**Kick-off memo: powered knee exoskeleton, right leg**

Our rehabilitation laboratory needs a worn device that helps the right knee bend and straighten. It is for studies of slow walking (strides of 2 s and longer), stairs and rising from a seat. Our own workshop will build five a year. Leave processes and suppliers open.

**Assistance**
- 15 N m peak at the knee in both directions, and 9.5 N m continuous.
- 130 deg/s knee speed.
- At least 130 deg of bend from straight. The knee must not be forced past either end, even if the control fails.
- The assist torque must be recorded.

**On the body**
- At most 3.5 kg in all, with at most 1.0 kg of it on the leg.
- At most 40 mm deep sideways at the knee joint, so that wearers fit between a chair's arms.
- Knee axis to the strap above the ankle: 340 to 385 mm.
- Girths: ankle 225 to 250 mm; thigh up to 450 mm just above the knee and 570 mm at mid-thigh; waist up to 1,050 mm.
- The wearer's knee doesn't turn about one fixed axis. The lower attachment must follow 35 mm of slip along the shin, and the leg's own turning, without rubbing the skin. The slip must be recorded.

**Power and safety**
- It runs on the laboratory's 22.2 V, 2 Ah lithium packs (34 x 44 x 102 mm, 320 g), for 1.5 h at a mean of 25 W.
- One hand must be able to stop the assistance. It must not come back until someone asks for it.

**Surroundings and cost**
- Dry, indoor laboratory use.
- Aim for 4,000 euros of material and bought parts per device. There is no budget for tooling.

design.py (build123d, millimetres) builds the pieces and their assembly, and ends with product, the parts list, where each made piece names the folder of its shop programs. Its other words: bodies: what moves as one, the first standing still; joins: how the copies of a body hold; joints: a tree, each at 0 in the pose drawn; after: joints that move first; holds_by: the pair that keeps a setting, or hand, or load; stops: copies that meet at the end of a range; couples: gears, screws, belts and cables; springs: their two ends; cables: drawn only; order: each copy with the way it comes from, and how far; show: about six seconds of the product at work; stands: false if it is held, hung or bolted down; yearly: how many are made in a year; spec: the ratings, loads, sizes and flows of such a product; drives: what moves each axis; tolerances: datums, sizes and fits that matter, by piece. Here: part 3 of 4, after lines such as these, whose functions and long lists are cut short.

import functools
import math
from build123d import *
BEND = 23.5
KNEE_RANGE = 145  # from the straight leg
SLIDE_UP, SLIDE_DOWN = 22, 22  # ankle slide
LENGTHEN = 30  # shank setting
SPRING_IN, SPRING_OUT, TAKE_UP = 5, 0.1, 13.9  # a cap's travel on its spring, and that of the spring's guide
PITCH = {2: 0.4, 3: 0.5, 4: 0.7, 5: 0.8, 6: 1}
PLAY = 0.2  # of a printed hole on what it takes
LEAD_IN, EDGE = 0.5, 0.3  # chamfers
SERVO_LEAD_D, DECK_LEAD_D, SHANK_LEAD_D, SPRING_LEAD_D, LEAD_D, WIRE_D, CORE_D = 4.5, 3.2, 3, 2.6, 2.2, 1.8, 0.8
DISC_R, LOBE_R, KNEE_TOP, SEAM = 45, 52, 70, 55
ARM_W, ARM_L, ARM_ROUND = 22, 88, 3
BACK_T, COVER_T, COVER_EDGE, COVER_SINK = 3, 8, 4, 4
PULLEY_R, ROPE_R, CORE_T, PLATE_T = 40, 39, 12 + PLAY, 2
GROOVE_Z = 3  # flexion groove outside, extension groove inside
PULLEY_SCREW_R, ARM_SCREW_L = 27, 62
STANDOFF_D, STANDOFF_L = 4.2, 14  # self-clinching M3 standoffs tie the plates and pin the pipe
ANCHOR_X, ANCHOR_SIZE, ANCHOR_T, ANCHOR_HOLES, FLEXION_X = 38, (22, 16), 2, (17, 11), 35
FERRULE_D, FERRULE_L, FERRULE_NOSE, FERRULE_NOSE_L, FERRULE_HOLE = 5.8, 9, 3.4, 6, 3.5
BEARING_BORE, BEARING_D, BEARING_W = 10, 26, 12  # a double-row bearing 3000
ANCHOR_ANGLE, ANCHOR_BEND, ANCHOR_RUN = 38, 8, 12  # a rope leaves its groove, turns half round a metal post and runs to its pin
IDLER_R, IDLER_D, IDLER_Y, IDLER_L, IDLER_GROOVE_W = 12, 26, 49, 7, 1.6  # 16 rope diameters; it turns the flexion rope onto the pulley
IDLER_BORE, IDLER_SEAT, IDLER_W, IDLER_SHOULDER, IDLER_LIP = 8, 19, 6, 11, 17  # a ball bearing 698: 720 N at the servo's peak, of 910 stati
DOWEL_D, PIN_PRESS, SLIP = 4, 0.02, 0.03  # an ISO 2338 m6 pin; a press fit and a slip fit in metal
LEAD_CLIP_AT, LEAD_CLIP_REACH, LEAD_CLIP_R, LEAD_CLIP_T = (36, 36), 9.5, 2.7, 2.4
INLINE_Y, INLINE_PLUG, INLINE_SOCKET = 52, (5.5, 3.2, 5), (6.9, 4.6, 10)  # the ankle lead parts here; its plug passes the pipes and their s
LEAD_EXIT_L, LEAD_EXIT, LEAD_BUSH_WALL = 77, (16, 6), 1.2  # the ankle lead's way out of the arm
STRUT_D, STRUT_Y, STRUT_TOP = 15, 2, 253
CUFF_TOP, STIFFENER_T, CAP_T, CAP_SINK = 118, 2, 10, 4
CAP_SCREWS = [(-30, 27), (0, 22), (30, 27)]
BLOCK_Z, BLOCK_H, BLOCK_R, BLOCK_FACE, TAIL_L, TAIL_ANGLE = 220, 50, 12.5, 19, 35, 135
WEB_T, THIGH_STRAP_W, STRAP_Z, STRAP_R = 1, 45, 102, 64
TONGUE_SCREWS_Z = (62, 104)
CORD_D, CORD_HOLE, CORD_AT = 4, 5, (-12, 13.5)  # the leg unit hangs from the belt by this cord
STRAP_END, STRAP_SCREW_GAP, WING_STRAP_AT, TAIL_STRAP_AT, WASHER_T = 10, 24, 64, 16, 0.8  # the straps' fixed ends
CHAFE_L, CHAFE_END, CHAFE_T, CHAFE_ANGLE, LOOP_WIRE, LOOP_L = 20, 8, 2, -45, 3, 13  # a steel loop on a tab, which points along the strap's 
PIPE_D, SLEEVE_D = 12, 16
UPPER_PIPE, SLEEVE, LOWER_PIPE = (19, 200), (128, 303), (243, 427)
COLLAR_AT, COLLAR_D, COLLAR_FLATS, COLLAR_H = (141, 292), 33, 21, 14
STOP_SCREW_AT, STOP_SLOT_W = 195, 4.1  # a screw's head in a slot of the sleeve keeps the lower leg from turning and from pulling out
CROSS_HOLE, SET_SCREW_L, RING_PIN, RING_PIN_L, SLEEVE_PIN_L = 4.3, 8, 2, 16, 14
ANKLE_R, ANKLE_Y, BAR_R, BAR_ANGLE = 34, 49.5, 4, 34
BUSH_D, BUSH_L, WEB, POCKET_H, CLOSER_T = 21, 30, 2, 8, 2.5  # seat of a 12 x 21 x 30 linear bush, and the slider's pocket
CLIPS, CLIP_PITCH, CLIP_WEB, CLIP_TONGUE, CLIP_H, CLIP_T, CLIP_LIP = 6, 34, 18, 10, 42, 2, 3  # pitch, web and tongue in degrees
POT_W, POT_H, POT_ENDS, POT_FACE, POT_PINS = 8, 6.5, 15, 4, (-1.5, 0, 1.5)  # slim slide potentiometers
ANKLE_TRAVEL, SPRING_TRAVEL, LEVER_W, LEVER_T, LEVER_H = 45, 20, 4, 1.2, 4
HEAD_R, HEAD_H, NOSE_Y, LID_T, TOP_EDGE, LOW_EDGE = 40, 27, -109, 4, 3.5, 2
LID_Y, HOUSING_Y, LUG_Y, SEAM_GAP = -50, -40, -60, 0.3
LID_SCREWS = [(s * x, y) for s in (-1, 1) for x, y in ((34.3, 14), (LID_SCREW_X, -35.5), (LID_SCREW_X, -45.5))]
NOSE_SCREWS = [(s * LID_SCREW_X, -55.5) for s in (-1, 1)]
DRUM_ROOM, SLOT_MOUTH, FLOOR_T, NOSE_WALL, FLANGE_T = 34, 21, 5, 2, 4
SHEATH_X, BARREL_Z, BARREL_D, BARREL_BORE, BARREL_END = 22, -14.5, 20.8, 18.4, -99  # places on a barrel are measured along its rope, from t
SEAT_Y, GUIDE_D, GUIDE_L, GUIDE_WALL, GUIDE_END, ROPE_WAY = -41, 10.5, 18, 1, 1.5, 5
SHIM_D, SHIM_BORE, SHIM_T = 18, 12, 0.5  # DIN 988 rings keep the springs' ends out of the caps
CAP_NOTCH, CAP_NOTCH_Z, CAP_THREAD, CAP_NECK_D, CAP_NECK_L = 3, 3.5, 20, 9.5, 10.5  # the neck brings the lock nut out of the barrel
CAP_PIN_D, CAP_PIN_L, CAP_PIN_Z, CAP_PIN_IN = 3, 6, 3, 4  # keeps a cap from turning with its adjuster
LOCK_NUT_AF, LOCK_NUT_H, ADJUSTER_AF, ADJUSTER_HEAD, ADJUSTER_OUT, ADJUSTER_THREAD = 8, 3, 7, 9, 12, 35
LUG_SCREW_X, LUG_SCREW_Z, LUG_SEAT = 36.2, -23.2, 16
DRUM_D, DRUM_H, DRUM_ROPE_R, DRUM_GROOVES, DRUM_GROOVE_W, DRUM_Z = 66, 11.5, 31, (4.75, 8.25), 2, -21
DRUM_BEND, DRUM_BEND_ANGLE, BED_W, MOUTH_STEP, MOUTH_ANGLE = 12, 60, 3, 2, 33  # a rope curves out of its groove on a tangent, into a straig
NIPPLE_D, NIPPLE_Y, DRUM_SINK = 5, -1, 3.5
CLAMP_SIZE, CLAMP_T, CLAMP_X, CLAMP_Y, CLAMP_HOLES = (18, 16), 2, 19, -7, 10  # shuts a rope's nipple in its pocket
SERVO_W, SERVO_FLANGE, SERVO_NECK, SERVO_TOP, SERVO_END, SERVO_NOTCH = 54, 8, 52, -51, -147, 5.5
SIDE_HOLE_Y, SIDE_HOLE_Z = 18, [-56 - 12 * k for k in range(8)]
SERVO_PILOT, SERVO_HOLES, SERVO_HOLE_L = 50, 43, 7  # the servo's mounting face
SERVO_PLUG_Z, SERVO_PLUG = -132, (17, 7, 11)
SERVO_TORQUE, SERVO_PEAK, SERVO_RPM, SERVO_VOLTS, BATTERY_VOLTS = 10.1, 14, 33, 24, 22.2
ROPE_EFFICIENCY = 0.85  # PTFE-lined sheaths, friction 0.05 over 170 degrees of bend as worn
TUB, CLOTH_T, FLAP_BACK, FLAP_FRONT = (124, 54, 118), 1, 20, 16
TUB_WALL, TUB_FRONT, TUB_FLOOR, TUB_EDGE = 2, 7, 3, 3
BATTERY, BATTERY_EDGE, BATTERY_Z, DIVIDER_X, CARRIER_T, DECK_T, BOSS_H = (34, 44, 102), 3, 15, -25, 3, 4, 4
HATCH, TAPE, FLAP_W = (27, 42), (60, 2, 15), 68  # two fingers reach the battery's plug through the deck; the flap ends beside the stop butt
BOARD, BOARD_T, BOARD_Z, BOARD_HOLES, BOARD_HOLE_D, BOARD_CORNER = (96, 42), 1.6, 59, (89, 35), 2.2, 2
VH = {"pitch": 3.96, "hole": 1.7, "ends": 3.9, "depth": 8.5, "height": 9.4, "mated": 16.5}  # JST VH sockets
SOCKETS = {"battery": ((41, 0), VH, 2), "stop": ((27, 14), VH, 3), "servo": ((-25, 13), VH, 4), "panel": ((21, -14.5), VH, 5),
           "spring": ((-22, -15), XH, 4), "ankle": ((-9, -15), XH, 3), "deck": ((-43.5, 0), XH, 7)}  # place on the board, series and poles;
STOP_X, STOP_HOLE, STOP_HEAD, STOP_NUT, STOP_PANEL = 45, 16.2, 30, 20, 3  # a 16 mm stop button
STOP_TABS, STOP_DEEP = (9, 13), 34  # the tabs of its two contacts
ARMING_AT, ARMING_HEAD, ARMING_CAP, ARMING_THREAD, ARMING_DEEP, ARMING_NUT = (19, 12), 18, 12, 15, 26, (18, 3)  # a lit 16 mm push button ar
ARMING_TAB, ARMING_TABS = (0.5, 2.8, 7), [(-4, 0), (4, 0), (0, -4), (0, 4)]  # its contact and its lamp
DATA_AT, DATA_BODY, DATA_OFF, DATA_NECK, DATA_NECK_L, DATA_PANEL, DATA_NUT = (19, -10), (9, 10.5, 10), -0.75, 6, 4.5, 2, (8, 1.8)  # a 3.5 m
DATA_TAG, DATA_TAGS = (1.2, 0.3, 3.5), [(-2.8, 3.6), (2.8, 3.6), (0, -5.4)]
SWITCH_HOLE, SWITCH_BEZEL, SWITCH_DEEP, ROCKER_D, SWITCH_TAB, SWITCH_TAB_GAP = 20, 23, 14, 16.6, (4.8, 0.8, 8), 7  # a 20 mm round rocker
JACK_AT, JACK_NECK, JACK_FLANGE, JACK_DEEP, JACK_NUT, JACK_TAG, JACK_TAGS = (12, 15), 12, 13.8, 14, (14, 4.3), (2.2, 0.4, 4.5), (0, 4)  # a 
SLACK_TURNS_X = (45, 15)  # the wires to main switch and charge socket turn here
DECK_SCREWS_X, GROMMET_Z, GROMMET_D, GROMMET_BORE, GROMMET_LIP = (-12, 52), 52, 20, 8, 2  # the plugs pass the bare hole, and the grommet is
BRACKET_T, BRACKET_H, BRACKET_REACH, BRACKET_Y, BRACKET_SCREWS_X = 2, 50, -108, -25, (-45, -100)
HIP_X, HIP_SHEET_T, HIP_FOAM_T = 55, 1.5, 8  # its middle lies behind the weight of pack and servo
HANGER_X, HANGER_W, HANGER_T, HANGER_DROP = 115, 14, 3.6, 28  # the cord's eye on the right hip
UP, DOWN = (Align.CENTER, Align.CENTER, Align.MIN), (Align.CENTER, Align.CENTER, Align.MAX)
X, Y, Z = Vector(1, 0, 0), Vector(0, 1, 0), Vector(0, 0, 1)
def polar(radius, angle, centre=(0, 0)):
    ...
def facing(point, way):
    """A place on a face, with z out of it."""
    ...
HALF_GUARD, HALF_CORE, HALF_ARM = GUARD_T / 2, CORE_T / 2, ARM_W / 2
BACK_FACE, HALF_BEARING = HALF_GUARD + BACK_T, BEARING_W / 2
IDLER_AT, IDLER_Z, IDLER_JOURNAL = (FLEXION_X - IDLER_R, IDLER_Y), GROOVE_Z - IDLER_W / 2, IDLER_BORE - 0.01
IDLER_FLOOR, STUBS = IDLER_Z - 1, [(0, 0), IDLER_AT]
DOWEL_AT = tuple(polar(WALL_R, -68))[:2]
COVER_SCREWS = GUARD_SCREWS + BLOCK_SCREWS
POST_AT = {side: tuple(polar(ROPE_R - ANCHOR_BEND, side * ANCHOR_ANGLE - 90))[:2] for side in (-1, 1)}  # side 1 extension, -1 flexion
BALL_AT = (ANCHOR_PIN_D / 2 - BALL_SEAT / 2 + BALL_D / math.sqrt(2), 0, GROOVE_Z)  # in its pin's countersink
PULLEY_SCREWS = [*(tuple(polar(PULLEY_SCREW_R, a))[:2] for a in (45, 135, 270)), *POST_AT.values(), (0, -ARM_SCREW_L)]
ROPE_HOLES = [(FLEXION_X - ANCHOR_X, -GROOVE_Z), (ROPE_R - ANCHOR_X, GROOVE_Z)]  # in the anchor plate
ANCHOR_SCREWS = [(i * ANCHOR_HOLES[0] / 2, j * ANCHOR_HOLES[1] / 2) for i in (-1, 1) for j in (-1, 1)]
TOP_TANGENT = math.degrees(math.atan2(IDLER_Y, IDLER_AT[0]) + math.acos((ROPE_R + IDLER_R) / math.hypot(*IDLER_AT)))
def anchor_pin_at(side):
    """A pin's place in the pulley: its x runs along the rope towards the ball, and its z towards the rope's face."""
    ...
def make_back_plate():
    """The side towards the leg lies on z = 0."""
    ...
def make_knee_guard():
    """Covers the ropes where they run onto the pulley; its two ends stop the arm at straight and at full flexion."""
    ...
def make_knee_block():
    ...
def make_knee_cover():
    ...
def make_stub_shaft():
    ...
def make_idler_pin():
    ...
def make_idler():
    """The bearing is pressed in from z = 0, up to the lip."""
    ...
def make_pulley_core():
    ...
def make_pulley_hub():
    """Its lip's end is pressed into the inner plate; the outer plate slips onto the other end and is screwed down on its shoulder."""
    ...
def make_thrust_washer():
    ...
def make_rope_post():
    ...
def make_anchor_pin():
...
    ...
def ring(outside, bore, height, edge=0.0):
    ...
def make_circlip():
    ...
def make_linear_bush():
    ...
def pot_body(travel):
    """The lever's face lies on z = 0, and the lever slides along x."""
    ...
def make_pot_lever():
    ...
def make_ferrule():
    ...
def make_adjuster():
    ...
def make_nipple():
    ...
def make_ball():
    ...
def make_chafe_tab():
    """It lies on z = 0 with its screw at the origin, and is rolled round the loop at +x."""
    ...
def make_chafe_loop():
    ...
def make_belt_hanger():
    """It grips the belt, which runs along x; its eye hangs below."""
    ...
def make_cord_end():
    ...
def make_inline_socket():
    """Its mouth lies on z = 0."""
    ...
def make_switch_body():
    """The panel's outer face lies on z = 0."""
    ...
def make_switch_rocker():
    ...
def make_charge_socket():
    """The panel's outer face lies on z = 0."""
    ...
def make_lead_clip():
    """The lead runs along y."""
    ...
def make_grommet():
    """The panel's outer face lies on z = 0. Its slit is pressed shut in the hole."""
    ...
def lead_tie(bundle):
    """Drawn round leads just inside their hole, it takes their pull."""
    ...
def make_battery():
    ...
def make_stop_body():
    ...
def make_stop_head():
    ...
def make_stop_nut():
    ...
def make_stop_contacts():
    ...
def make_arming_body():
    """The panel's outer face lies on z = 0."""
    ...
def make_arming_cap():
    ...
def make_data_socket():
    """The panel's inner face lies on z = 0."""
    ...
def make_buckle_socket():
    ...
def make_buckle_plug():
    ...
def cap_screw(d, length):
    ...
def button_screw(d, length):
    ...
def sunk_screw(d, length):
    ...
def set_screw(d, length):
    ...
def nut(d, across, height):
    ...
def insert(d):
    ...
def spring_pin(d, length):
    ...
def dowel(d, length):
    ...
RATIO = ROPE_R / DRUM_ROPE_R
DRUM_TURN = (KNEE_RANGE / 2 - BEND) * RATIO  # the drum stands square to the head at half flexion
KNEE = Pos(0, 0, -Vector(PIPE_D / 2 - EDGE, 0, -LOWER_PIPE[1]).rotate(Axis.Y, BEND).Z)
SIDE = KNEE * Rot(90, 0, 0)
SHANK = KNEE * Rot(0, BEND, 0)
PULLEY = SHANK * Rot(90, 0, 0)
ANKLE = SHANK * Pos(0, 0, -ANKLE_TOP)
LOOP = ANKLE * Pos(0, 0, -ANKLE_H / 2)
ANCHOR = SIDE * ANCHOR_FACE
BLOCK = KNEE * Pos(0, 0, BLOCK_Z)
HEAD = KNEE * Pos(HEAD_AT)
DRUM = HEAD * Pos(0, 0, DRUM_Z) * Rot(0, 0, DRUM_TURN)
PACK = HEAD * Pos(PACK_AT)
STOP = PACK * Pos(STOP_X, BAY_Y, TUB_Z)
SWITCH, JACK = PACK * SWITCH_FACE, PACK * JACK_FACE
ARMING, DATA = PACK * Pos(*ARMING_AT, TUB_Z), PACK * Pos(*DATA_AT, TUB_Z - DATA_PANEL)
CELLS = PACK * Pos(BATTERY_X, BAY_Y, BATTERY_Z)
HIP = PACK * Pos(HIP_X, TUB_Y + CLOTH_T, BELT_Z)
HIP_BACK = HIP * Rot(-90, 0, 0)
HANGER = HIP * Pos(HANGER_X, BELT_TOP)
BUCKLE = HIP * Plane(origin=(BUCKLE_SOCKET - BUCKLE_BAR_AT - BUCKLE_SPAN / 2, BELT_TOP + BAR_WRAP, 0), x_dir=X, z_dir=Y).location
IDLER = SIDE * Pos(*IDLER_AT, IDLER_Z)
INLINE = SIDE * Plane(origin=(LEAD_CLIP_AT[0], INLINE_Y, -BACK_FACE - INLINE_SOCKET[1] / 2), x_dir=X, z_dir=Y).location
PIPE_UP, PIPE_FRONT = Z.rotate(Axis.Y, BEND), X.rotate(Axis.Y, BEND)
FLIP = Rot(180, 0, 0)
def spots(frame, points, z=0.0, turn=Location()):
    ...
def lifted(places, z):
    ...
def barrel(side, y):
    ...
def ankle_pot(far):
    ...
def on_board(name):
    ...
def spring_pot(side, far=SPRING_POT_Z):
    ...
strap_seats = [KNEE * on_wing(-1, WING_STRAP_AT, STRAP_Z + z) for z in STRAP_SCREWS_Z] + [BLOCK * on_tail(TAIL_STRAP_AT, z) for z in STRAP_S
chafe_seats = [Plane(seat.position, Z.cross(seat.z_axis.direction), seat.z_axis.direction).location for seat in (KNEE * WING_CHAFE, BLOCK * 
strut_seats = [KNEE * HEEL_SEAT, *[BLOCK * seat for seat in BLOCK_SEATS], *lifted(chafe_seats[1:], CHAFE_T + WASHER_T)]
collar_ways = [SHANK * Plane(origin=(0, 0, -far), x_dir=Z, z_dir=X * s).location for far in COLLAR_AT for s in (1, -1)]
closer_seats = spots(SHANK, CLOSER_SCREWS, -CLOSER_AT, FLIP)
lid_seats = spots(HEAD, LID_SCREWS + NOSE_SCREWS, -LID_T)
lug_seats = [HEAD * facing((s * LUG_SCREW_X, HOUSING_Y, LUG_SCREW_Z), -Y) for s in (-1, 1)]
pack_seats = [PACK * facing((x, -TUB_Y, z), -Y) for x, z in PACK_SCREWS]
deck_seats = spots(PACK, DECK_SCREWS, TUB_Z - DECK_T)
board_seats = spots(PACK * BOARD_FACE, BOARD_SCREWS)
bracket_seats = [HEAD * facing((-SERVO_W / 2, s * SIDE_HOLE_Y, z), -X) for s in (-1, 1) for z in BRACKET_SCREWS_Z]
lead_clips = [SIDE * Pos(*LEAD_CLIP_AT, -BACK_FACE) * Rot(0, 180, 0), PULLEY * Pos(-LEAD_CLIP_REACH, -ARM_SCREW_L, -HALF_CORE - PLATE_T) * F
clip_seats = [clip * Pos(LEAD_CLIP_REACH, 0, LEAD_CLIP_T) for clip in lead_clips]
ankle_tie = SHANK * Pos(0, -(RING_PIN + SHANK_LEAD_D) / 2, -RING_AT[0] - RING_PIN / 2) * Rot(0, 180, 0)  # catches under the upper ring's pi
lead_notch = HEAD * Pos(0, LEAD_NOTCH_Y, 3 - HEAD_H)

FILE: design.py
FIRST_CLIP = 90 - (CLIPS * CLIP_PITCH + CLIP_TONGUE - 2) / 2

if __name__ == "__main__":
    m2_insert, m3_insert = insert(2), insert(3)
    m2_screw, m3_screw, lug_screw, tongue_screw = cap_screw(2, 5), cap_screw(3, 12), cap_screw(3, 20), cap_screw(4, 12)
    short_button, mid_button, strut_screw, shaft_screw = button_screw(3, 6), button_screw(3, 8), button_screw(4, 16), button_screw(5, 10)
    standoff, shaft_washer, chafe_washer = ring(STANDOFF_D, 3, STANDOFF_L), ring(10, 5.3, 1), ring(9, 4.3, WASHER_T)
    deck_screw, cover_screw, collar_screw = sunk_screw(3, 8), cap_screw(3, 25), set_screw(4, SET_SCREW_L)
    strap_washer, shim = ring(9, 3.2, WASHER_T), ring(SHIM_D, SHIM_BORE, SHIM_T)
    ring_pin, cap_pin = spring_pin(RING_PIN, RING_PIN_L), spring_pin(CAP_PIN_D, CAP_PIN_L)
    lock_nut, lead_clip, take_up_spring = nut(6, LOCK_NUT_AF, LOCK_NUT_H), make_lead_clip(), make_take_up_spring()
    ferrule, nipple, ball, adjuster, lever = make_ferrule(), make_nipple(), make_ball(), make_adjuster(), make_pot_lever()
    rope_post, anchor_pin, chafe_tab, chafe_loop = make_rope_post(), make_anchor_pin(), make_chafe_tab(), make_chafe_loop()
    collar, stop_ring, sag_clip = make_length_collar(), make_stop_ring(), make_anti_sag_clip()
    clamp_plate, spring, spring_cap, spring_guide = make_clamp_plate(), make_series_spring(), make_spring_cap(), make_spring_guide()
    cap_pot, hip_panel, belt = pot_body(SPRING_TRAVEL), make_hip_panel(), make_waist_belt()
    assembly = Compound(children=[
        SIDE * Pos(0, 0, -BACK_FACE) * make_back_plate(),  # Back plate-1
        SIDE * make_stub_shaft(),  # Stub shaft-1
        *[place * shaft_washer for place in spots(SIDE, STUBS, -BACK_FACE, FLIP)],  # Shaft washer
        *[place * shaft_screw for place in spots(SIDE, STUBS, -BACK_FACE - 1, FLIP)],  # Shaft screw with nylon patch
        SIDE * Pos(0, 0, -HALF_GUARD) * make_thrust_washer(),  # Thrust washer-1
        SIDE * make_knee_guard(),  # Knee guard-1
        SIDE * make_knee_block(),  # Knee block-1
        SIDE * Pos(*DOWEL_AT, -BACK_FACE) * dowel(DOWEL_D, 16),  # Guard dowel-1
        SIDE * Pos(IDLER_AT) * make_idler_pin(),  # Idler pin-1
        IDLER * make_idler(),  # Idler-1
        IDLER * ring(11.5, IDLER_BORE, IDLER_W),  # Idler bearing inner ring-1
        IDLER * ring(IDLER_SEAT, 12, IDLER_W, EDGE),  # Idler bearing outer ring-1
        SIDE * Pos(0, 0, -HALF_BEARING) * ring(14.6, BEARING_BORE, BEARING_W, EDGE),  # Knee bearing inner ring-1
        SIDE * Pos(0, 0, HALF_BEARING) * make_circlip(),  # Shaft circlip-1
        SIDE * Pos(0, 0, HALF_GUARD) * make_knee_cover(),  # Knee cover-1
        *[place * cover_screw for place in spots(SIDE, COVER_SCREWS, HALF_GUARD + COVER_T - COVER_SINK)],  # Cover screw with nylon patch
        ANCHOR * make_anchor_plate(),  # Anchor plate-1
        *[place * m2_insert for place in spots(ANCHOR, ANCHOR_SCREWS)],  # Anchor insert
        *[place * m2_screw for place in spots(ANCHOR, ANCHOR_SCREWS, ANCHOR_T)],  # Anchor screw
        *[place * ferrule for place in spots(ANCHOR, ROPE_HOLES, ANCHOR_T)],  # Sheath ferrule
        *[place * lead_clip for place in lead_clips],  # Lead clip
        *[place * strap_washer for place in clip_seats],  # Lead clip washer
        *[place * mid_button for place in lifted(clip_seats, WASHER_T)],  # Lead clip screw
        INLINE * make_inline_socket(),  # In-line socket-1

        INLINE * Pos(0, 0, -1) * keyed(*INLINE_PLUG),  # In-line plug-1
        KNEE * make_thigh_cuff(),  # Thigh cuff-1
        KNEE * Pos(0, 0, CUFF_TOP) * make_cuff_stiffener(),  # Cuff stiffener-1
        KNEE * Pos(0, 0, CUFF_TOP + STIFFENER_T) * make_cuff_cap(),  # Cuff cap-1
        *[place * m3_insert for place in spots(KNEE, CAP_SCREWS, CUFF_TOP)],  # Cuff insert
        *[place * m3_screw for place in spots(KNEE, CAP_SCREWS, CUFF_TOP + STIFFENER_T + CAP_T - CAP_SINK)],  # Cuff screw
        KNEE * Pos(0, 0, STRAP_Z) * make_thigh_pad(),  # Thigh pad-1
        KNEE * Pos(0, STRUT_Y, 0) * make_thigh_strut(),  # Thigh strut-1
        *[KNEE * facing((0, BACK_FACE, z), Y) * tongue_screw for z in TONGUE_SCREWS_Z],  # Tongue screw with nylon patch
        BLOCK * make_strap_block(),  # Strap block-1
        *[place * strut_screw for place in strut_seats],  # Strut screw with nylon patch
        BLOCK * Pos(*CORD_AT, -BLOCK_H / 2) * make_cord_end(),  # Cord end-1
        KNEE * Pos(0, 0, STRAP_Z) * make_lower_thigh_strap(),  # Lower thigh strap-1
        BLOCK * make_upper_thigh_strap(),  # Upper thigh strap-1
        *[place * m3_insert for place in strap_seats],  # Strap insert
        *[place * strap_washer for place in lifted(strap_seats, WEB_T)],  # Strap washer
        *[place * short_button for place in lifted(strap_seats, WEB_T + WASHER_T)],  # Strap screw
        chafe_seats[0] * insert(4),  # Chafe insert-1
        *[place * chafe_tab for place in chafe_seats],  # Chafe tab
        *[place * chafe_loop for place in chafe_seats],  # Chafe loop
        *[place * chafe_washer for place in lifted(chafe_seats, CHAFE_T)],  # Chafe washer
        chafe_seats[0] * Pos(0, 0, CHAFE_T + WASHER_T) * button_screw(4, 8),  # Chafe screw with nylon patch-1
        PULLEY * make_pulley_core(),  # Pulley core-1
        PULLEY * make_pulley_hub(),  # Pulley hub-1
        PULLEY * Pos(0, 0, HALF_CORE) * make_outer_pulley_plate(),  # Outer pulley plate-1
        PULLEY * Pos(0, 0, -HALF_CORE - PLATE_T) * make_inner_pulley_plate(),  # Inner pulley plate-1
        PULLEY * Pos(0, 0, -HALF_BEARING) * ring(BEARING_D, 14.7, BEARING_W, EDGE),  # Knee bearing outer ring-1
        *[place * standoff for place in spots(PULLEY, PULLEY_SCREWS, -HALF_CORE - PLATE_T)],  # Pulley standoff
        *[place * mid_button for place in spots(PULLEY, PULLEY_SCREWS, HALF_CORE + PLATE_T)],  # Pulley screw with nylon patch
        *[place * rope_post for place in spots(PULLEY, POST_AT.values())],  # Rope post
        *[PULLEY * anchor_pin_at(side) * anchor_pin for side in (-1, 1)],  # Anchor pin
        *[PULLEY * anchor_pin_at(side) * facing(BALL_AT, X) * ball for side in (-1, 1)],  # Rope nipple
        SHANK * make_upper_pipe(),  # Upper pipe-1
        PULLEY * Pos(0, -LEAD_EXIT_L, -HALF_CORE - PLATE_T) * FLIP * Rot(0, 0, 90) * make_lead_bush(),  # Lead bush-1
        SHANK * facing((0, PIPE_D / 2, -STOP_SCREW_AT), Y) * cap_screw(2, 3),  # Length stop screw with nylon patch-1
        SHANK * make_shank_sleeve(),  # Shank sleeve-1
        SHANK * facing((0, PIPE_D / 2, -COLLAR_AT[1]), Y) * spring_pin(RING_PIN, SLEEVE_PIN_L),  # Sleeve pin-1
        *[SHANK * Pos(0, 0, -far) * collar for far in COLLAR_AT],  # Length collar
        *[place * collar_screw for place in lifted(collar_ways, SLEEVE_D / 2 + SET_SCREW_L)],  # Collar set screw with nylon patch
        SHANK * make_lower_pipe(),  # Lower pipe-1
        *[SHANK * Pos(0, 0, -far) * stop_ring for far in RING_AT],  # Stop ring
        *[SHANK * facing((RING_PIN_L / 2, 0, -far), X) * ring_pin for far in RING_AT],  # Ring pin
        ankle_tie * lead_tie(SHANK_LEAD_D),  # Ankle lead tie-1
        ankle_pot(POT_AT) * pot_body(ANKLE_TRAVEL),  # Ankle potentiometer-1
        ankle_pot(LEVER_AT) * lever,  # Ankle potentiometer lever-1
        SHANK * Pos(0, 0, -SLIDER_TOP) * make_slider_ring(),  # Slider ring-1
        SHANK * Pos(0, 0, -SLIDER_TOP) * make_thin_ring(),  # Thin ring-1
        ANKLE * make_ankle_cuff(),  # Ankle cuff-1
        ANKLE * make_linear_bush(),  # Linear bush-1
        SHANK * Pos(0, 0, -CLOSER_AT - CLOSER_T) * make_closing_plate(),  # Closing plate-1
        *[place * m2_insert for place in closer_seats],  # Closing insert
        *[place * m2_screw for place in lifted(closer_seats, CLOSER_T)],  # Closing screw
        LOOP * make_ankle_strap(),  # Ankle strap-1
        *[LOOP * Pos(0, ANKLE_Y) * Rot(0, 0, FIRST_CLIP + k * CLIP_PITCH) * sag_clip for k in range(CLIPS)],  # Anti-sag clip
        HEAD * make_servo_case(),  # Servo case-1
        DRUM * make_servo_output(),  # Servo output-1
        HEAD * SERVO_SOCKET * Pos(0, 0, -SERVO_PLUG[2] / 2) * keyed(*SERVO_PLUG),  # Servo plug-1
        HEAD * make_drum_housing(),  # Drum housing-1
        *[place * mid_button for place in spots(HEAD, SERVO_SCREWS, FLOOR_T - HEAD_H - 2)],  # Housing screw with nylon patch
        DRUM * make_drum(),  # Drum-1
        *[place * m3_screw for place in spots(DRUM, OUTPUT_SCREWS, DRUM_H - DRUM_SINK)],  # Drum screw with nylon patch
        *[DRUM * Pos(at) * nipple for at in NIPPLE_AT.values()],  # Drum nipple
        *[DRUM * Pos(side * CLAMP_X, CLAMP_Y, DRUM_H) * clamp_plate for side in (-1, 1)],  # Clamp plate
        *[place * mid_button for place in spots(DRUM, CLAMP_SCREWS, DRUM_H + CLAMP_T)],  # Clamp screw with nylon patch
        HEAD * make_barrel_block(),  # Barrel block-1
        *[place * m3_insert for place in lug_seats],  # Lug insert
        *[place * lug_screw for place in lifted(lug_seats, LUG_SEAT)],  # Lug screw
        *[barrel(side, CAP_Y + SHIM_T) * shim for side in (-1, 1)],  # Spring seat
        *[barrel(side, SEAT_Y) * spring_guide for side in (-1, 1)],  # Spring guide
        *[barrel(side, SEAT_Y - GUIDE_WALL) * spring for side in (-1, 1)],  # Series spring
        *[barrel(side, SEAT_Y) * take_up_spring for side in (-1, 1)],  # Take-up spring
        *[barrel(side, CAP_Y) * spring_cap for side in (-1, 1)],  # Spring cap
        *[barrel(side, CAP_Y) * CAP_PIN_SEAT * Pos(0, 0, CAP_PIN_L - CAP_PIN_IN) * cap_pin for side in (-1, 1)],  # Cap pin
        *[barrel(side, CAP_END) * lock_nut for side in (-1, 1)],  # Adjuster nut
        *[barrel(side, CAP_END - ADJUSTER_OUT) * adjuster for side in (-1, 1)],  # Sheath adjuster
        *[spring_pot(side) * cap_pot for side in (-1, 1)],  # Spring potentiometer
        *[spring_pot(side, CAP_NOTCH_Z) * lever for side in (-1, 1)],  # Spring potentiometer lever
        lead_notch * Rot(0, 0, 90) * lead_tie(SPRING_LEAD_D),  # Spring lead tie-1
        HEAD * make_housing_lid(),  # Housing lid-1
        HEAD * make_nose_cover(),  # Nose cover-1
        *[place * m2_insert for place in lid_seats],  # Lid insert
        *[place * m2_screw for place in lifted(lid_seats, LID_T - 2)],  # Lid screw
        HEAD * make_servo_bracket(),  # Servo bracket-1
        *[place * mid_button for place in lifted(bracket_seats, BRACKET_T)],  # Bracket screw with nylon patch
        PACK * make_pack_tub(),  # Pack tub-1
        *[place * m3_insert for place in pack_seats + deck_seats],  # Tub insert
        *[place * mid_button for place in lifted(pack_seats, CLOTH_T + BRACKET_T)],  # Pack screw
        PACK * make_controller_carrier(),  # Controller carrier-1
        *[place * deck_screw for place in lifted(deck_seats, DECK_T)],  # Deck screw
        PACK * BOARD_FACE * make_controller_board(),  # Controller board-1
        on_board("battery") * board_socket("battery"),  # Battery socket-1
        on_board("battery") * board_plug("battery"),  # Battery plug-1
        on_board("servo") * board_socket("servo"),  # Servo lead socket-1
        on_board("servo") * board_plug("servo"),  # Servo lead plug-1
        on_board("stop") * board_socket("stop"),  # Stop lead socket-1
        on_board("stop") * board_plug("stop"),  # Stop lead plug-1
        on_board("panel") * board_socket("panel"),  # Panel lead socket-1
        on_board("panel") * board_plug("panel"),  # Panel lead plug-1
        on_board("spring") * board_socket("spring"),  # Spring lead socket-1
        on_board("spring") * board_plug("spring"),  # Spring lead plug-1
        on_board("ankle") * board_socket("ankle"),  # Ankle lead socket-1
        on_board("ankle") * board_plug("ankle"),  # Ankle lead plug-1
        on_board("deck") * board_socket("deck"),  # Deck lead socket-1
        on_board("deck") * board_plug("deck"),  # Deck lead plug-1
        *[place * m2_insert for place in board_seats],  # Board insert
        *[place * m2_screw for place in lifted(board_seats, BOARD_T)],  # Board screw
        CELLS * make_battery(),  # Battery-1
        CELLS * make_battery_tab(),  # Battery tab-1
        SWITCH * make_switch_body(),  # Main switch body-1
        SWITCH * make_switch_rocker(),  # Main switch rocker-1
        JACK * make_charge_socket(),  # Charge socket-1
        JACK * Pos(0, 0, -TUB_WALL) * FLIP * nut(JACK_NECK, *JACK_NUT),  # Charge socket nut-1
        STOP * make_stop_body(),  # Emergency stop button body-1
        STOP * make_stop_head(),  # Emergency stop button head-1
        STOP * make_stop_nut(),  # Emergency stop button nut-1
        STOP * make_stop_contacts(),  # Emergency stop button contacts-1
        ARMING * make_arming_body(),  # Arming button body-1
        ARMING * make_arming_cap(),  # Arming button cap-1
        ARMING * Pos(0, 0, -STOP_PANEL) * FLIP * nut(16, *ARMING_NUT),  # Arming button nut-1
        DATA * make_data_socket(),  # Data socket-1
        DATA * Pos(0, 0, DATA_PANEL) * nut(DATA_NECK, *DATA_NUT),  # Data socket nut-1
        PACK * facing((TUB_X + CLOTH_T, BAY_Y, GROMMET_Z), X) * make_grommet(),  # Grommet-1
        PACK * facing((TUB_X - TUB_WALL - GROMMET_LIP, BAY_Y, GROMMET_Z), -X) * lead_tie(GROMMET_BORE - PLAY),  # Lead tie-1
        PACK * make_pouch_body(),  # Pouch body-1
        PACK * Plane.YZ.offset(-TUB_X - CLOTH_T).location * make_pouch_left_side(),  # Pouch left side-1
        PACK * Plane.YZ.offset(TUB_X).location * make_pouch_right_side(),  # Pouch right side-1
        PACK * Pos(FLAP_X, -TUB_Y - CLOTH_T - TAPE[1] / 2, TUB_Z) * Box(*TAPE, align=DOWN),  # Flap tape-1
        PACK * Pos(FLAP_X, 0) * make_pouch_flap(),  # Pouch flap-1
        *[HIP_BACK * Pos(0, 0, z) * hip_panel for z in (0, HIP_T - CLOTH_T)],  # Hip panel
        HIP_BACK * Pos(0, 0, CLOTH_T) * make_hip_stiffener(),  # Hip stiffener-1
        HIP_BACK * Pos(0, 0, CLOTH_T + HIP_SHEET_T) * make_hip_pad(),  # Hip pad-1
        *[HIP * Rot(0, turn, 0) * belt for turn in (0, 180)],  # Waist belt
        HANGER * make_belt_hanger(),  # Belt hanger-1
        BUCKLE * Rot(0, 0, 180) * make_buckle_socket(),  # Buckle socket-1
        BUCKLE * make_buckle_plug(),  # Buckle plug-1
    ])


# ================================================================ ropes, sheaths and leads
def on(body, frame, *points):
    """Points of a cable, given in a frame; one in a list is followed by its direction."""
    return [(body, frame * Pos(p[0]), p[1]) if isinstance(p, list) else (body, frame * Pos(p), None) for p in points]


def cable(d, finish, points):
    """A cable runs smoothly through its points, or the way that a point names."""
    at = [place.position for _, place, _ in points]
    runs = [b - a for a, b in zip(at, at[1:])]
    through = []
    for (body, place, way), before, after in zip(points, runs[:1] + runs, runs + runs[-1:]):
        way = (place * Pos(way)).position - place.position if way else before.normalized() * after.length + after.normalized() * before.length
        through.append([body, [round(v, 2) for v in place.position], [round(v, 3) for v in way.normalized()]])
    return {"d": d, "finish": finish, "through": through}


def wrap(radius, start, end, z, centre=(0, 0)):
    steps = math.ceil(abs(end - start) / 30)
    angles = [start + (end - start) * k / steps for k in range(steps + 1)]
    return [[polar(radius, a, centre) + Z * z, polar(1, a + math.copysign(90, end - start))] for a in angles]


# Side 1 is the extension rope, side -1 the flexion rope: 7 x 49 stainless, made for pulleys of 15 diameters, breaking at 1.5 kN and pulled with 470 N at most.
# Each comes with its ball, is threaded from the knee to the drum, and has its drum nipple swaged on there.
# For wear the sheaths are cut 900 long, of which a seated wearer takes 830; ropes and ankle lead are cut to match, and all are bundled in spiral wrap.
CAP_BODY = {1: "extension cap", -1: "flexion cap"}
ENTRY = {1: Vector(ROPE_R, GROOVE_Z, KNEE_TOP), -1: Vector(FLEXION_X, -GROOVE_Z, KNEE_TOP)}
SHEATH_BOW = {1: [(59, 86, 363), (55, 40, 331), (45, 8, 264), (39.5, 3, 179)], -1: [(17, 66, 357), (20, 24, 320), (27, 2, 257), (33, -2.5, 178)]}


def sheath(side):
    return (on(CAP_BODY[side], barrel(side, CAP_END - ADJUSTER_OUT), *[[(0, 0, z), Z] for z in (3, ADJUSTER_HEAD + 4)])
            + on("frame", KNEE, *SHEATH_BOW[side], *[[ENTRY[side] + Z * (ANCHOR_T + z), -Z] for z in (FERRULE_L + 15, 2)]))


def rope(side):
    """From its nipple, round the drum, through barrel and sheath, and round pulley and post to its ball."""
    nipple, leave, meet = NIPPLE_AT[-side], 90 + side * (90 - DRUM_BEND_ANGLE), 90 - side * (90 + TOE) - DRUM_TURN
    path = on("drum", DRUM, [nipple, Y], *wrap(DRUM_BEND, 90 + side * 90, leave, nipple.Z, BEND_AT[-side]), *wrap(DRUM_ROPE_R, leave, meet, nipple.Z)[1:-1])
    path += on("frame", DRUM, wrap(DRUM_ROPE_R, leave, meet, nipple.Z)[-1])
    path += sheath(side)
    if side > 0:
        path += on("frame", SIDE, [(ROPE_R, 0, -GROOVE_Z), -Y])
        path += on("shank", PULLEY, *wrap(ROPE_R, BEND, ANCHOR_ANGLE - 90, -GROOVE_Z)[1:])
    else:
        path += on("frame", SIDE, *wrap(IDLER_R, 0, TOP_TANGENT - 180, GROOVE_Z, IDLER_AT), wrap(ROPE_R, TOP_TANGENT, 180, GROOVE_Z)[0])
        path += on("shank", PULLEY, *wrap(ROPE_R, TOP_TANGENT + BEND, 270 - ANCHOR_ANGLE, GROOVE_Z)[1:])
    hook = wrap(ANCHOR_BEND, side * ANCHOR_ANGLE - 90, side * (ANCHOR_ANGLE - 180) - 90, -side * GROOVE_Z, POST_AT[side])
    return path + on("shank", PULLEY, *hook[1:]) + on("shank", PULLEY * anchor_pin_at(side), [BALL_AT, X])


def from_plug(name, pole=0):
    """A lead leaves its plug on the board: in the middle, or so many half pitches beside it."""
    series = SOCKETS[name][1]
    return on("frame", on_board(name), [(pole * series["pitch"] / 2, 0, series["mated"]), Z])


def service_loop(pole, y, first, second):
    """A wire from the panel plug lies along the tub's back wall in two turns of these radii, so that the carrier lifts out with the plug in."""
    top = BOARD_Z + SOCKETS["panel"][0][0] + pole * VH["pitch"] / 2
    turns = wrap(first, 90, -90, -y, (SLACK_TURNS_X[0], top - first)) + wrap(second, 90, 270, -y, (SLACK_TURNS_X[1], top - 2 * first - second))
    return from_plug("panel", pole) + on("frame", PACK * Plane.XZ.location, *turns)


def through_grommet(y, z):
    return on("frame", PACK, *[[(TUB_X + x, BAY_Y + y, GROMMET_Z + z), X] for x in (-6, 4)])


def cores(body, pot, travel, stripped=None):
    """Three cores from where a lead is stripped to a potentiometer's pins."""
    end, level = (travel + POT_ENDS) / 2, -POT_H - 1.1
    return [(stripped or on(body, pot, [(end + 9, y / 3, level), -X])) + on(body, pot, [(end - 2.6, y, level), -X]) for y in POT_PINS]


UNDER_HEAD, COIL_Y = -SERVO_W / 2 - 9, BACK_FACE + 3  # the sensor leads pass the servo and the knee here
spring_fork = on("frame", HEAD, [(0, LUG_Y - 1, BARREL_Z), -Y])  # the supply and ground cores are spliced to both potentiometers here
spring_cores = [core for side in (-1, 1) for core in cores("frame", spring_pot(side), SPRING_TRAVEL, spring_fork)]
ankle_cores = cores("lower shank", ankle_pot(POT_AT), ANKLE_TRAVEL)
servo_lead = from_plug("servo") + through_grommet(0, -1.5) + on("frame", HEAD * SERVO_SOCKET, [(0, 0, SERVO_PLUG[2] / 2), -Z])
spring_lead = (from_plug("spring") + through_grommet(1.3, 2.2)
               + on("frame", HEAD, [(-14, 62, -122), Z], (-22, 48, -72), [(UNDER_HEAD, 10, -44), -Y], [(UNDER_HEAD, -25, -42), -Y], (-16, -48, -42))
               + on("frame", lead_notch, *[[(0, 0, z), Z] for z in (-3, 0.5)]) + spring_fork)
ankle_lead = (from_plug("ankle") + through_grommet(-1.3, 2.2)
              + on("frame", HEAD, [(-14, 58, -122), Z], (-23, 44, -74), [(UNDER_HEAD - 3, 10, -46), -Y], [(UNDER_HEAD - 3, -25, -44), -Y], (-33, -90, -32))
              + on("frame", KNEE, (11, 110, 360), *[Vector(p) + Vector(-2.6, 2.6, -2) for p in SHEATH_BOW[-1]])
              + on("frame", INLINE, *[[(0, 0, INLINE_SOCKET[2] + z), -Z] for z in (20, 0)]))
# The shank's lead is clamped on both sides of the knee, with 125 between the clips where the knee needs 105.
# A coil of 125 between the second clip and the bush gives the 30 of the shank's setting, and a tie keeps any pull off the solder pins
shank_lead = (on("frame", INLINE, [(0, 0, -1), -Z]) + on("frame", lead_clips[0], *[[(0, y, LEAD_CLIP_R), -Y] for y in (6, -6)])
              + on("frame", KNEE, [(37, COIL_Y, 4), -Z], [(14, COIL_Y, -20), -X])
              + on("shank", SHANK, [(-LEAD_CLIP_REACH, COIL_Y, -PULLEY_R), -Z]) + on("shank", lead_clips[1], *[[(0, y, LEAD_CLIP_R), Y] for y in (-6, 6)])
              + on("shank", SHANK, [(-LEAD_CLIP_REACH, BACK_FACE, -78), -Z], [(7, BACK_FACE, -94), X], [(24, COIL_Y, -72), Z], [(11, COIL_Y + 1, -53), -X],
                   [(0, COIL_Y, -ARM_SCREW_L - 2), (0, -1, -5)], [(0, PIPE_D / 2, -LEAD_EXIT_L), (0, -1, -1)],
                   [(0, -1, -ARM_L - 4), -Z], [(0, -2, -UPPER_PIPE[1]), -Z])
              + on("lower shank", SHANK, [(-3, 0, -COLLAR_AT[1]), -Z]) + on("lower shank", ankle_tie, *[[(0, 0, z), Z] for z in (-3, 3)]) + ankle_cores[1][:1])
battery_leads = [from_plug("battery", pole)
                 + on("frame", PACK, [(8.5, BAY_Y + 8, TUB_Z - 16 + 2 * pole), Y], [(0, BAY_Y + 16, TUB_Z - 13 + 2 * pole), -X],
                      *[[(x, BAY_Y + 3, TUB_Z - 6 + 1.5 * pole), -X] for x in (DIVIDER_X + CARRIER_T, DIVIDER_X - 1)]) for pole in (-1, 1)]
stop_leads = [from_plug("stop", pole) + on("frame", STOP, [low, X], [(-STOP_TABS[0] / 2, side * STOP_TABS[1] / 2, -STOP_DEEP), Z])
              for pole, low, side in ((2, (-14, -9, -44), -1), (-2, (-16, 0, -50), 1))]
deck_fork = on("frame", PACK, [(28, 6, TUB_Z - 56), Z])  # the 3.3 V core is spliced to both buttons here, and the ground to lamp and data socket
deck_lead = from_plug("deck") + on("frame", PACK, [(18, 4, GROMMET_Z - 12), (1, 0, 2)]) + deck_fork
deck_cores = [*[deck_fork + on("frame", STOP, [(STOP_TABS[0] / 2, side * STOP_TABS[1] / 2, -STOP_DEEP), Z]) for side in (-1, 1)],
              *[deck_fork + on("frame", ARMING, [(*tab, -ARMING_DEEP - ARMING_TAB[2]), Z]) for tab in ARMING_TABS],
              *[deck_fork + on("frame", DATA, [(*tag, -DATA_BODY[2] - DATA_TAG[2]), Z]) for tag in DATA_TAGS]]
switch_leads = [service_loop(*loop) + on("frame", SWITCH, [(0, side * SWITCH_TAB_GAP / 2, -SWITCH_DEEP - SWITCH_TAB[2]), Z])
                for loop, side in (((2, 23.5, 9, 13), -1), ((4, 23.5, 13, 9), 1))]
charge_leads = [service_loop(*loop) + on("frame", JACK, [(0, y, -JACK_DEEP - JACK_TAG[2]), Z])
                for loop, y in zip(((-2, 21.5, 13, 19), (-4, 19.5, 11, 17)), JACK_TAGS)]
# in wear the cord is knotted to the length that sets the hinge level with the knee
cord = (on("frame", BLOCK * Pos(CORD_AT), *[[(0, 0, z), Z] for z in (-BLOCK_H / 2 - 2 * CORD_D, BLOCK_H / 2 + 3)], (6, 26, 54), (75, 120, 42))
        + on("frame", HANGER * Pos(0, 0, -HANGER_DROP), (-14, -100, -28), [(0, 0, -40), Y], [(0, 22, -20), Z], [(0, 3, 0), -Y], [(0, -HANGER_T / 2, 0), -Y]))


# ================================================================ product
def copies(name, count, first=1):
    return [f"{name}-{k}" for k in range(first, first + count)]


def made(names, material, finish):
    return {name: {"folder": name.lower().replace(" ", "_").replace("-", "_"), "material": material, "finish": finish} for name in names}


def bought(names, what, **more):
    return {name: {"bought": what, **more} for name in ([names] if isinstance(names, str) else names)}


def unit(names, what, material, finish, grams, **more):
    return bought(names, what, material=material, finish=finish, grams=grams, **more)


def thread(d, start, end, male=False, pitch=None):
    return {"male": male, "d": d, "pitch": pitch or PITCH[d], "from": list(start), "to": list(end)}


def put(names, way=None, travel=40, **more):
    return {"put": [names] if isinstance(names, str) else names, **({"from": list(way), "travel": travel} if way else {}), **more}


def each(name, places, travel=15, first=1):
    """One step a copy, each along its own axis."""
    return [put(f"{name}-{first + k}", place.z_axis.direction, travel) for k, place in enumerate(places)]


def group(name, *steps):
    return {"group": name, "steps": list(steps)}


def inserts(name, host):
    return [f"{name}-{k + 1}" for k, owner in enumerate(INSERT_HOSTS[name]) if owner == host]


DARK, BLACK = "#3c3c3e plastic", "blackened steel"
SERVO = "robot servo actuator 54 x 54 x 126, 24 V 60 W motor, 250:1 cycloidal reducer, encoder and RS-485 driver, 10.1 N m"
BEARING = "double-row angular contact ball bearing 3000-2RS, 10 x 26 x 12"
IDLER_BEARING = "deep groove ball bearing 698-2Z, 8 x 19 x 6"

ANKLE_POT, SPRING_POT = (f"slim slide potentiometer {travel} mm for position sensing, 10k linear, conductive plastic, 2 million strokes, lever cut to 4 mm"
                         for travel in (ANKLE_TRAVEL, SPRING_TRAVEL))
TIE = "nylon cable tie 2.5 wide, drawn tight and cut"
STOP_BUTTON = "emergency stop button 16 mm, 30 mm head, twist release, 2 NC, 5 A"
ARMING_BUTTON, DATA_SOCKET = "flush push button for a 16 mm hole, momentary, 1 NO, with a 24 V light ring", "3.5 mm three-pole jack socket, M6 x 0.5, with its nut"
MAIN_SWITCH, CHARGE_SOCKET = "snap-in rocker switch for a 20 mm round hole, on-off, 10 A at 28 V DC", "DC panel socket 5.5 x 2.5, M12 x 1, 30 V 5 A"
CHAFE = "orthotic chafe for a 45 mm strap: welded steel loop on a plastic tab"
BOARD_SOCKETS = ["Battery socket-1", "Servo lead socket-1", "Stop lead socket-1", "Panel lead socket-1", "Spring lead socket-1", "Ankle lead socket-1", "Deck lead socket-1"]
INSERT_HOSTS = {"Anchor insert": ["Knee block"] * 4, "Cuff insert": ["Thigh cuff"] * 3,
                "Strap insert": ["Thigh cuff"] * 2 + ["Strap block"] * 2, "Chafe insert": ["Thigh cuff"], "Closing insert": ["Ankle cuff"] * 2,
                "Lug insert": ["Drum housing"] * 2, "Tub insert": ["Pack tub"] * 6, "Board insert": ["Controller carrier"] * 4,
                "Lid insert": ["Drum housing" if y > HOUSING_Y else "Barrel block" for _, y in LID_SCREWS + NOSE_SCREWS]}
SERVO_THREADS = [*[thread(3, (x, y, -HEAD_H), (x, y, -HEAD_H - SERVO_FLANGE)) for x, y in SERVO_SCREWS],
                 *[thread(3, (-SERVO_W / 2, s * SIDE_HOLE_Y, z), (SERVO_HOLE_L - SERVO_W / 2, s * SIDE_HOLE_Y, z)) for s in (-1, 1) for z in BRACKET_SCREWS_Z]]
RATED_TORQUE, PEAK_TORQUE = (round(torque * RATIO * ROPE_EFFICIENCY, 1) for torque in (SERVO_TORQUE, SERVO_PEAK))
KNEE_SPEED = round(6 * SERVO_RPM * BATTERY_VOLTS / SERVO_VOLTS / RATIO)
SHANK_AXIS = {"at": list(ANKLE.position), "axis": list(PIPE_UP)}
SPRINGS = ((1, -1, "flexion spring"), (2, 1, "extension spring"))  # copy, side and joint
GUIDE_BODY, TAKE_UP_JOINT = {1: "extension guide", -1: "flexion guide"}, {1: "extension take-up", -1: "flexion take-up"}
BARREL_OUT = {side: barrel(side, 0).z_axis.direction for side in (-1, 1)}

product = {
    "name": "Cable-driven knee exoskeleton",
    "yearly": 5,  # a research prototype
    "pieces": {
        **made(["Knee guard", "Knee block", "Knee cover", "Pulley core", "Thigh cuff", "Cuff cap", "Strap block", "Lead bush", "Stop ring", "Ankle cuff",
                "Closing plate", "Anti-sag clip", "Drum housing", "Barrel block", "Housing lid", "Nose cover", "Pack tub", "Controller carrier"], "ABS", DARK),
        **made(["Back plate", "Outer pulley plate", "Inner pulley plate", "Cuff stiffener", "Upper pipe", "Shank sleeve", "Lower pipe"],
               "aluminium 6061-T6", "#6f7274 anodised aluminium"),
        **made(["Anchor plate", "Thigh strut", "Drum", "Clamp plate", "Idler", "Rope post", "Pulley hub"], "aluminium 6061-T6", "aluminium"),
        **made(["Length collar"], "aluminium 6061-T6", "#4a4a4c anodised aluminium"),
        **made(["Servo bracket"], "aluminium 5052-H32", "#2a2a2c anodised aluminium"),
        **made(["Stub shaft", "Idler pin", "Anchor pin", "Spring guide"], "stainless steel 303", "stainless steel"),
        **made(["Series spring", "Take-up spring"], "spring steel", "steel"),
        **made(["Slider ring", "Thin ring", "Spring cap", "Thrust washer"], "acetal (POM)", DARK),
        **made(["Lower thigh strap", "Upper thigh strap", "Ankle strap", "Pouch body", "Pouch left side", "Pouch right side", "Pouch flap", "Waist belt",
                "Hip panel", "Battery tab"], "fabric", "#1e1d1c fabric"),
        **made(["Thigh pad", "Hip pad"], "foam", "#262626 foam"),
        **made(["Hip stiffener"], "ABS", "black plastic"),
        **made(["Controller board"], "FR4", "green plastic"),
        # drive and bearings
        **unit("Servo case", SERVO, "aluminium", "#38383a paint", 790, threads=SERVO_THREADS),
        **unit("Servo output", SERVO, "aluminium", "#38383a paint", 63, threads=[thread(3, (x, y, 0), (x, y, -SERVO_HOLE_L)) for x, y in OUTPUT_SCREWS]),
        **unit("Knee bearing inner ring", BEARING, "bearing steel", "ground steel", 8),
        **unit("Knee bearing outer ring", BEARING, "bearing steel", "ground steel", 20),
        **unit("Idler bearing inner ring", IDLER_BEARING, "bearing steel", "ground steel", 2),
        **unit("Idler bearing outer ring", IDLER_BEARING, "bearing steel", "ground steel", 5),
        # friction 0.12 on hard anodising; pulled at the ankle's centre, the cuff would lock at 0.25
        **unit("Linear bush", "linear plain bush 12 x 21 x 30, aluminium shell with a PTFE liner, for sliding and turning", "aluminium", "#55585a anodised aluminium", 17),
        **unit("Sheath ferrule", "stepped end ferrule for a 5 mm Bowden sheath", "brass", BLACK, 1),
        **unit("Sheath adjuster", "Bowden adjuster M6 x 35, hexagon 7, for a 5 mm sheath", "steel", BLACK, 6.5,
               threads=[thread(6, (0, 0, 0), (0, 0, -ADJUSTER_THREAD), male=True)]),
        **unit("Adjuster nut", "thin lock nut M6, hexagon 8, for a Bowden adjuster", "steel", BLACK, 0.7, threads=[thread(6, (0, 0, 0), (0, 0, LOCK_NUT_H))]),
        **unit("Spring seat", "shim ring 12 x 18 x 0.5, steel, DIN 988", "steel strip, cold rolled", "steel", 0.56),
        **unit("Rope nipple", "ball nipple 4.8, swaged on 1.5 mm wire rope", "stainless steel", "stainless steel", 0.4),
        **unit("Drum nipple", "barrel nipple 5 x 5, swaged on 1.5 mm wire rope", "brass", "brass", 0.7),
        # electrics
        **unit("Battery", "lithium polymer battery pack 22.2 V 2 Ah with its own balancing protection board and thermistor", "pvc", "blue plastic", 320),
        **unit("Ankle potentiometer", ANKLE_POT, "zinc steel", "zinc steel", 5),
        **unit("Ankle potentiometer lever", ANKLE_POT, "pom", "black plastic", 0.3),
        **unit("Spring potentiometer", SPRING_POT, "zinc steel", "zinc steel", 3),
        **unit("Spring potentiometer lever", SPRING_POT, "pom", "black plastic", 0.3),
        **unit("Emergency stop button body", STOP_BUTTON, "pa6", "black plastic", 5, threads=[thread(16, (0, 0, -9.5), (0, 0, -0.5), male=True, pitch=1)]),
        **unit("Emergency stop button head", STOP_BUTTON, "pa6", "red plastic", 6),
        **unit("Emergency stop button nut", STOP_BUTTON, "pa6", "grey plastic", 1.5, threads=[thread(16, (0, 0, -5.9), (0, 0, -STOP_PANEL), pitch=1)]),
        **unit("Emergency stop button contacts", STOP_BUTTON, "pa6", "grey plastic", 5),
        **unit("Arming button body", ARMING_BUTTON, "stainless steel", "stainless steel", 13.7, threads=[thread(16, (0, 0, 0), (0, 0, -ARMING_THREAD), male=True, pitch=1)]),
        **unit("Arming button cap", ARMING_BUTTON, "stainless steel", "stainless steel", 2.3),
        **unit("Arming button nut", ARMING_BUTTON, "brass", "zinc steel", 2.4, threads=[thread(16, (0, 0, 0), (0, 0, ARMING_NUT[1]), pitch=1)]),
        **unit("Data socket", DATA_SOCKET, "pa6", "black plastic", 1.2, threads=[thread(DATA_NECK, (0, 0, 0), (0, 0, DATA_NECK_L), male=True, pitch=0.5)]),
        **unit("Data socket nut", DATA_SOCKET, "brass", "zinc steel", 0.4, threads=[thread(DATA_NECK, (0, 0, 0), (0, 0, DATA_NUT[1]), pitch=0.5)]),
        **unit("Servo plug", "keyed 4-pole plug, 3.96 mm pitch, 10 A", "pa6", "white plastic", 2),
        **unit(["Battery socket", "Battery plug"], "JST VH 2-pole header with its keyed plug, 10 A", "pa6", "white plastic", 1),
        **unit(["Servo lead socket", "Servo lead plug"], "JST VH 4-pole header with its keyed plug, 10 A", "pa6", "white plastic", 2),
        **unit(["Stop lead socket", "Stop lead plug"], "JST VH 3-pole header with its keyed plug, 10 A", "pa6", "white plastic", 1.5),
        **unit(["Panel lead socket", "Panel lead plug"], "JST VH 5-pole header with its keyed plug, 10 A", "pa6", "white plastic", 2.5),
        **unit(["Spring lead socket", "Spring lead plug"], "JST XH 4-pole header with its keyed plug, 3 A", "pa6", "white plastic", 0.5),
        **unit(["Ankle lead socket", "Ankle lead plug"], "JST XH 3-pole header with its keyed plug, 3 A", "pa6", "white plastic", 0.4),
        **unit(["Deck lead socket", "Deck lead plug"], "JST XH 7-pole header with its keyed plug, 3 A", "pa6", "white plastic", 0.8),
        **unit(["In-line socket", "In-line plug"], "3-pole wire-to-wire socket with its keyed plug, 1.25 mm pitch, 1 A", "pa6", "white plastic", 0.2),
        **unit("Main switch body", MAIN_SWITCH, "pa6", "black plastic", 4.1),
        **unit("Main switch rocker", MAIN_SWITCH, "pc", "black plastic", 1.6),
        **unit("Charge socket", CHARGE_SOCKET, "pa6", "black plastic", 3, threads=[thread(JACK_NECK, (0, 0, 0), (0, 0, -JACK_DEEP), male=True, pitch=1)]),
        **unit("Charge socket nut", CHARGE_SOCKET, "brass", "zinc steel", 2, threads=[thread(JACK_NECK, (0, 0, 0), (0, 0, JACK_NUT[1]), pitch=1)]),
        **unit("Lead clip", "nylon P-clip 3 mm, 10 wide, M4, black", "pa6", "black plastic", 0.5, flexible=True),
        **unit("Lead tie", TIE, "pa6", "black plastic", 0.2, flexible=True),
        **unit(["Spring lead tie", "Ankle lead tie"], TIE, "pa6", "black plastic", 0.1),
        **unit("Grommet", "split rubber grommet for a 20 mm hole, 20 x 8, 3 mm panel", "rubber", "black rubber", 3, flexible=True),
        # fastenings; screws that could shake loose are bought with a nylon patch, since liquid thread lock cracks ABS
        **unit("Flap tape", "hook-and-loop tape 15 wide, one pair", "fabric", "#1e1d1c fabric", 1),
        **unit(["Buckle socket", "Buckle plug"], "belt buckle for 38 mm webbing, adjustable at both ends, opened by pressing both sides, acetal",
               "pom", "black plastic", 6),
        **unit("Chafe tab", CHAFE, "pa6", "black plastic", 2),
        **unit("Chafe loop", CHAFE, "steel", "chrome", 6.5),
        **unit("Belt hanger", "belt clip with an eye, for 38 mm webbing, acetal", "pom", "black plastic", 3),
        **unit("Cord end", "bell end over the knot of a 4 mm cord, acetal", "pom", "black plastic", 0.6),
        **unit(["Strap washer", "Lead clip washer"], "large or penny washer ISO7093 M3, 9 x 0.8, zinc steel", "zinc steel", BLACK, 0.35),
        **unit("Shaft circlip", "shaft circlip DIN 471 10 x 1, groove 9.6 x 1.1", "spring steel", "blackened spring steel", 0.4),
        **unit("Ring pin", "slotted spring pin ISO 8752 2 x 16, heavy duty, 2.82 kN", "spring steel", "oiled spring steel", 0.24, flexible=True),
        **unit("Sleeve pin", "slotted spring pin ISO 8752 2 x 14, heavy duty, 2.82 kN", "spring steel", "oiled spring steel", 0.21, flexible=True),
        **unit("Cap pin", "slotted spring pin ISO 8752 3 x 6, heavy duty, 6.32 kN", "spring steel", "oiled spring steel", 0.2, flexible=True),
        **bought("Pulley standoff", "STANDOFF M3x14"),
        **bought(["Anchor screw", "Closing screw", "Lid screw", "Board screw"], "ISO4762 M2x5", finish=BLACK),
        **bought(["Cuff screw", "Drum screw with nylon patch"], "ISO4762 M3x12", finish=BLACK),
        **bought("Lug screw", "ISO4762 M3x20", finish=BLACK),
        **bought("Tongue screw with nylon patch", "ISO4762 M4x12", finish=BLACK),
        **bought("Strut screw with nylon patch", "ISO7380 M4x16"),
        **bought("Chafe screw with nylon patch", "ISO7380 M4x8"),
        **bought("Chafe washer", "ISO7089 M4"),
        **bought("Strap screw", "ISO7380 M3x6", finish=BLACK),
        **bought(["Housing screw with nylon patch", "Bracket screw with nylon patch", "Clamp screw with nylon patch", "Pulley screw with nylon patch",
                  "Pack screw", "Lead clip screw"], "ISO7380 M3x8", finish=BLACK),
        **bought("Shaft screw with nylon patch", "ISO7380 M5x10", finish=BLACK),
        **bought("Deck screw", "ISO10642 M3x8", finish=BLACK),
        **bought("Cover screw with nylon patch", "ISO4762 M3x25"),
        **bought("Collar set screw with nylon patch", "ISO4026 M4x8", finish=BLACK),
        **bought("Length stop screw with nylon patch", "ISO4762 M2x3", finish=BLACK),
        **bought("Shaft washer", "ISO7089 M5"),
        **bought("Guard dowel", "ISO2338 4x16"),
        **bought(["Anchor insert", "Closing insert", "Lid insert", "Board insert"], "INSERT M2x3"),
        **bought(["Cuff insert", "Strap insert", "Lug insert", "Tub insert"], "INSERT M3x4"),
        **bought("Chafe insert", "INSERT M4x5"),
    },
    "bodies": {
        "frame": ["Back plate-1"],
        "shank": ["Pulley core-1", "Pulley hub-1", "Outer pulley plate-1", "Inner pulley plate-1", "Knee bearing outer ring-1", *copies("Pulley standoff", 6),
                  *copies("Pulley screw with nylon patch", 6), *copies("Rope post", 2), *copies("Anchor pin", 2), *copies("Rope nipple", 2), "Upper pipe-1",
                  "Length stop screw with nylon patch-1", "Lead bush-1", "Lead clip-2", "Lead clip washer-2", "Lead clip screw-2"],
        "lower shank": ["Shank sleeve-1", "Sleeve pin-1", *copies("Length collar", 2), *copies("Collar set screw with nylon patch", 4), "Lower pipe-1",
                        *copies("Stop ring", 2), *copies("Ring pin", 2), "Ankle potentiometer-1", "Ankle lead tie-1"],
        "slider": ["Slider ring-1", "Thin ring-1", "Ankle potentiometer lever-1"],
        "ankle cuff": ["Ankle cuff-1", "Linear bush-1", "Closing plate-1", *copies("Closing insert", 2), *copies("Closing screw", 2), "Ankle strap-1",
                       *copies("Anti-sag clip", CLIPS)],
        "idler": ["Idler-1", "Idler bearing outer ring-1"],
        "drum": ["Drum-1", "Servo output-1", *copies("Drum screw with nylon patch", 6), *copies("Drum nipple", 2), *copies("Clamp plate", 2),
                 *copies("Clamp screw with nylon patch", 4)],
        "flexion guide": ["Spring guide-1", "Series spring-1"],
        "extension guide": ["Spring guide-2", "Series spring-2"],
        "flexion cap": ["Spring cap-1", "Cap pin-1", "Spring seat-1", "Adjuster nut-1", "Sheath adjuster-1", "Spring potentiometer lever-1"],
        "extension cap": ["Spring cap-2", "Cap pin-2", "Spring seat-2", "Adjuster nut-2", "Sheath adjuster-2", "Spring potentiometer lever-2"],
    },
    "joins": [
        # the inserts are melted in and the standoffs clinched
        *[[f"{name}-{k + 1}", f"{host}-1", "press"] for name, hosts in INSERT_HOSTS.items() for k, host in enumerate(hosts)],
        *[[name, "Inner pulley plate-1", "press"] for name in copies("Pulley standoff", 6)],
        ["Guard dowel-1", "Back plate-1", "press"], ["Idler bearing outer ring-1", "Idler-1", "press"], ["Knee bearing outer ring-1", "Pulley hub-1", "press"],
        ["Pulley hub-1", "Inner pulley plate-1", "press"], ["Lead bush-1", "Inner pulley plate-1", "glue"], ["Sleeve pin-1", "Lower pipe-1", "press"],
        ["Sleeve pin-1", "Shank sleeve-1", "press"],
        ["Shaft circlip-1", "Stub shaft-1", "snap"], ["Thigh pad-1", "Thigh cuff-1", "glue"],
        ["Ankle potentiometer-1", "Lower pipe-1", "glue"], *[[name, "Barrel block-1", "glue"] for name in copies("Spring potentiometer", 2)],
        ["In-line socket-1", "Back plate-1", "glue"], ["Battery tab-1", "Battery-1", "glue"], ["Main switch body-1", "Pack tub-1", "snap"],
        *[[f"{pin}-{k}", f"{host}-{k}", "press"] for pin, host in (("Ring pin", "Stop ring"), ("Cap pin", "Spring cap")) for k in (1, 2)],
        ["Thin ring-1", "Slider ring-1", "press"], ["Linear bush-1", "Ankle cuff-1", "press"],  # the upper stop ring pushes the bush onto its shoulder
        ["Ankle strap-1", "Ankle cuff-1", "linked"], *[[name, "Ankle strap-1", "clamp"] for name in copies("Anti-sag clip", CLIPS)],
        ["Servo plug-1", "Servo case-1", "press"],  # a latching plug
        *[[name, "Controller board-1", "solder"] for name in BOARD_SOCKETS],
        ["Flap tape-1", "Pouch body-1", "sew"],
        *[[f"{name}-1", "Pouch body-1", "sew"] for name in ("Pouch left side", "Pouch right side", "Pouch flap", "Hip panel")],
        *[[name, "Hip panel-1", "sew"] for name in ("Hip stiffener-1", *copies("Waist belt", 2))],
        ["Hip pad-1", "Hip stiffener-1", "glue"], ["Hip panel-2", "Hip pad-1", "glue"],
        ["Buckle socket-1", "Waist belt-2", "linked"], ["Buckle plug-1", "Waist belt-1", "linked"], ["Belt hanger-1", "Waist belt-1", "clamp"],
    ],
    "joints": [
        {"name": "knee", "type": "hinge", "on": "frame", "moves": "shank", "at": list(KNEE.position), "axis": list(Y), "range": [-BEND, KNEE_RANGE - BEND]},
        {"name": "shank length", "type": "slide", "on": "shank", "moves": "lower shank", **SHANK_AXIS, "range": [-LENGTHEN, SHORTEN],
         "holds_by": ["Shank sleeve-1", "Upper pipe-1"]},
        # the wearer's ankle moves these two
        {"name": "ankle slide", "type": "slide", "on": "lower shank", "moves": "slider", **SHANK_AXIS, "range": [-SLIDE_DOWN, SLIDE_UP], "holds_by": "load"},
        {"name": "ankle swivel", "type": "hinge", "on": "slider", "moves": "ankle cuff", **SHANK_AXIS, "holds_by": "load"},
        {"name": "drum", "type": "hinge", "on": "frame", "moves": "drum", "at": list(DRUM.position), "axis": list(Z)},
        {"name": "idler", "type": "hinge", "on": "frame", "moves": "idler", "at": list((SIDE * Pos(*IDLER_AT, GROOVE_Z)).position), "axis": list(Y)},
        # a rope's pull drives its sheath's cap into the barrel: first the guide onto the floor, then the cap against the series spring
        *[{"name": TAKE_UP_JOINT[side], "type": "slide", "on": "frame", "moves": GUIDE_BODY[side], "at": list(barrel(side, SEAT_Y - GUIDE_WALL / 2).position),
           "axis": list(-BARREL_OUT[side]), "range": [-TAKE_UP, 0], "after": {joint: -SPRING_OUT}, "holds_by": "load"} for _, side, joint in SPRINGS],
        *[{"name": joint, "type": "slide", "on": GUIDE_BODY[side], "moves": CAP_BODY[side], "at": list(barrel(side, CAP_Y).position),
           "axis": list(-BARREL_OUT[side]), "range": [-SPRING_OUT, SPRING_IN], "holds_by": "load"} for _, side, joint in SPRINGS],
    ],
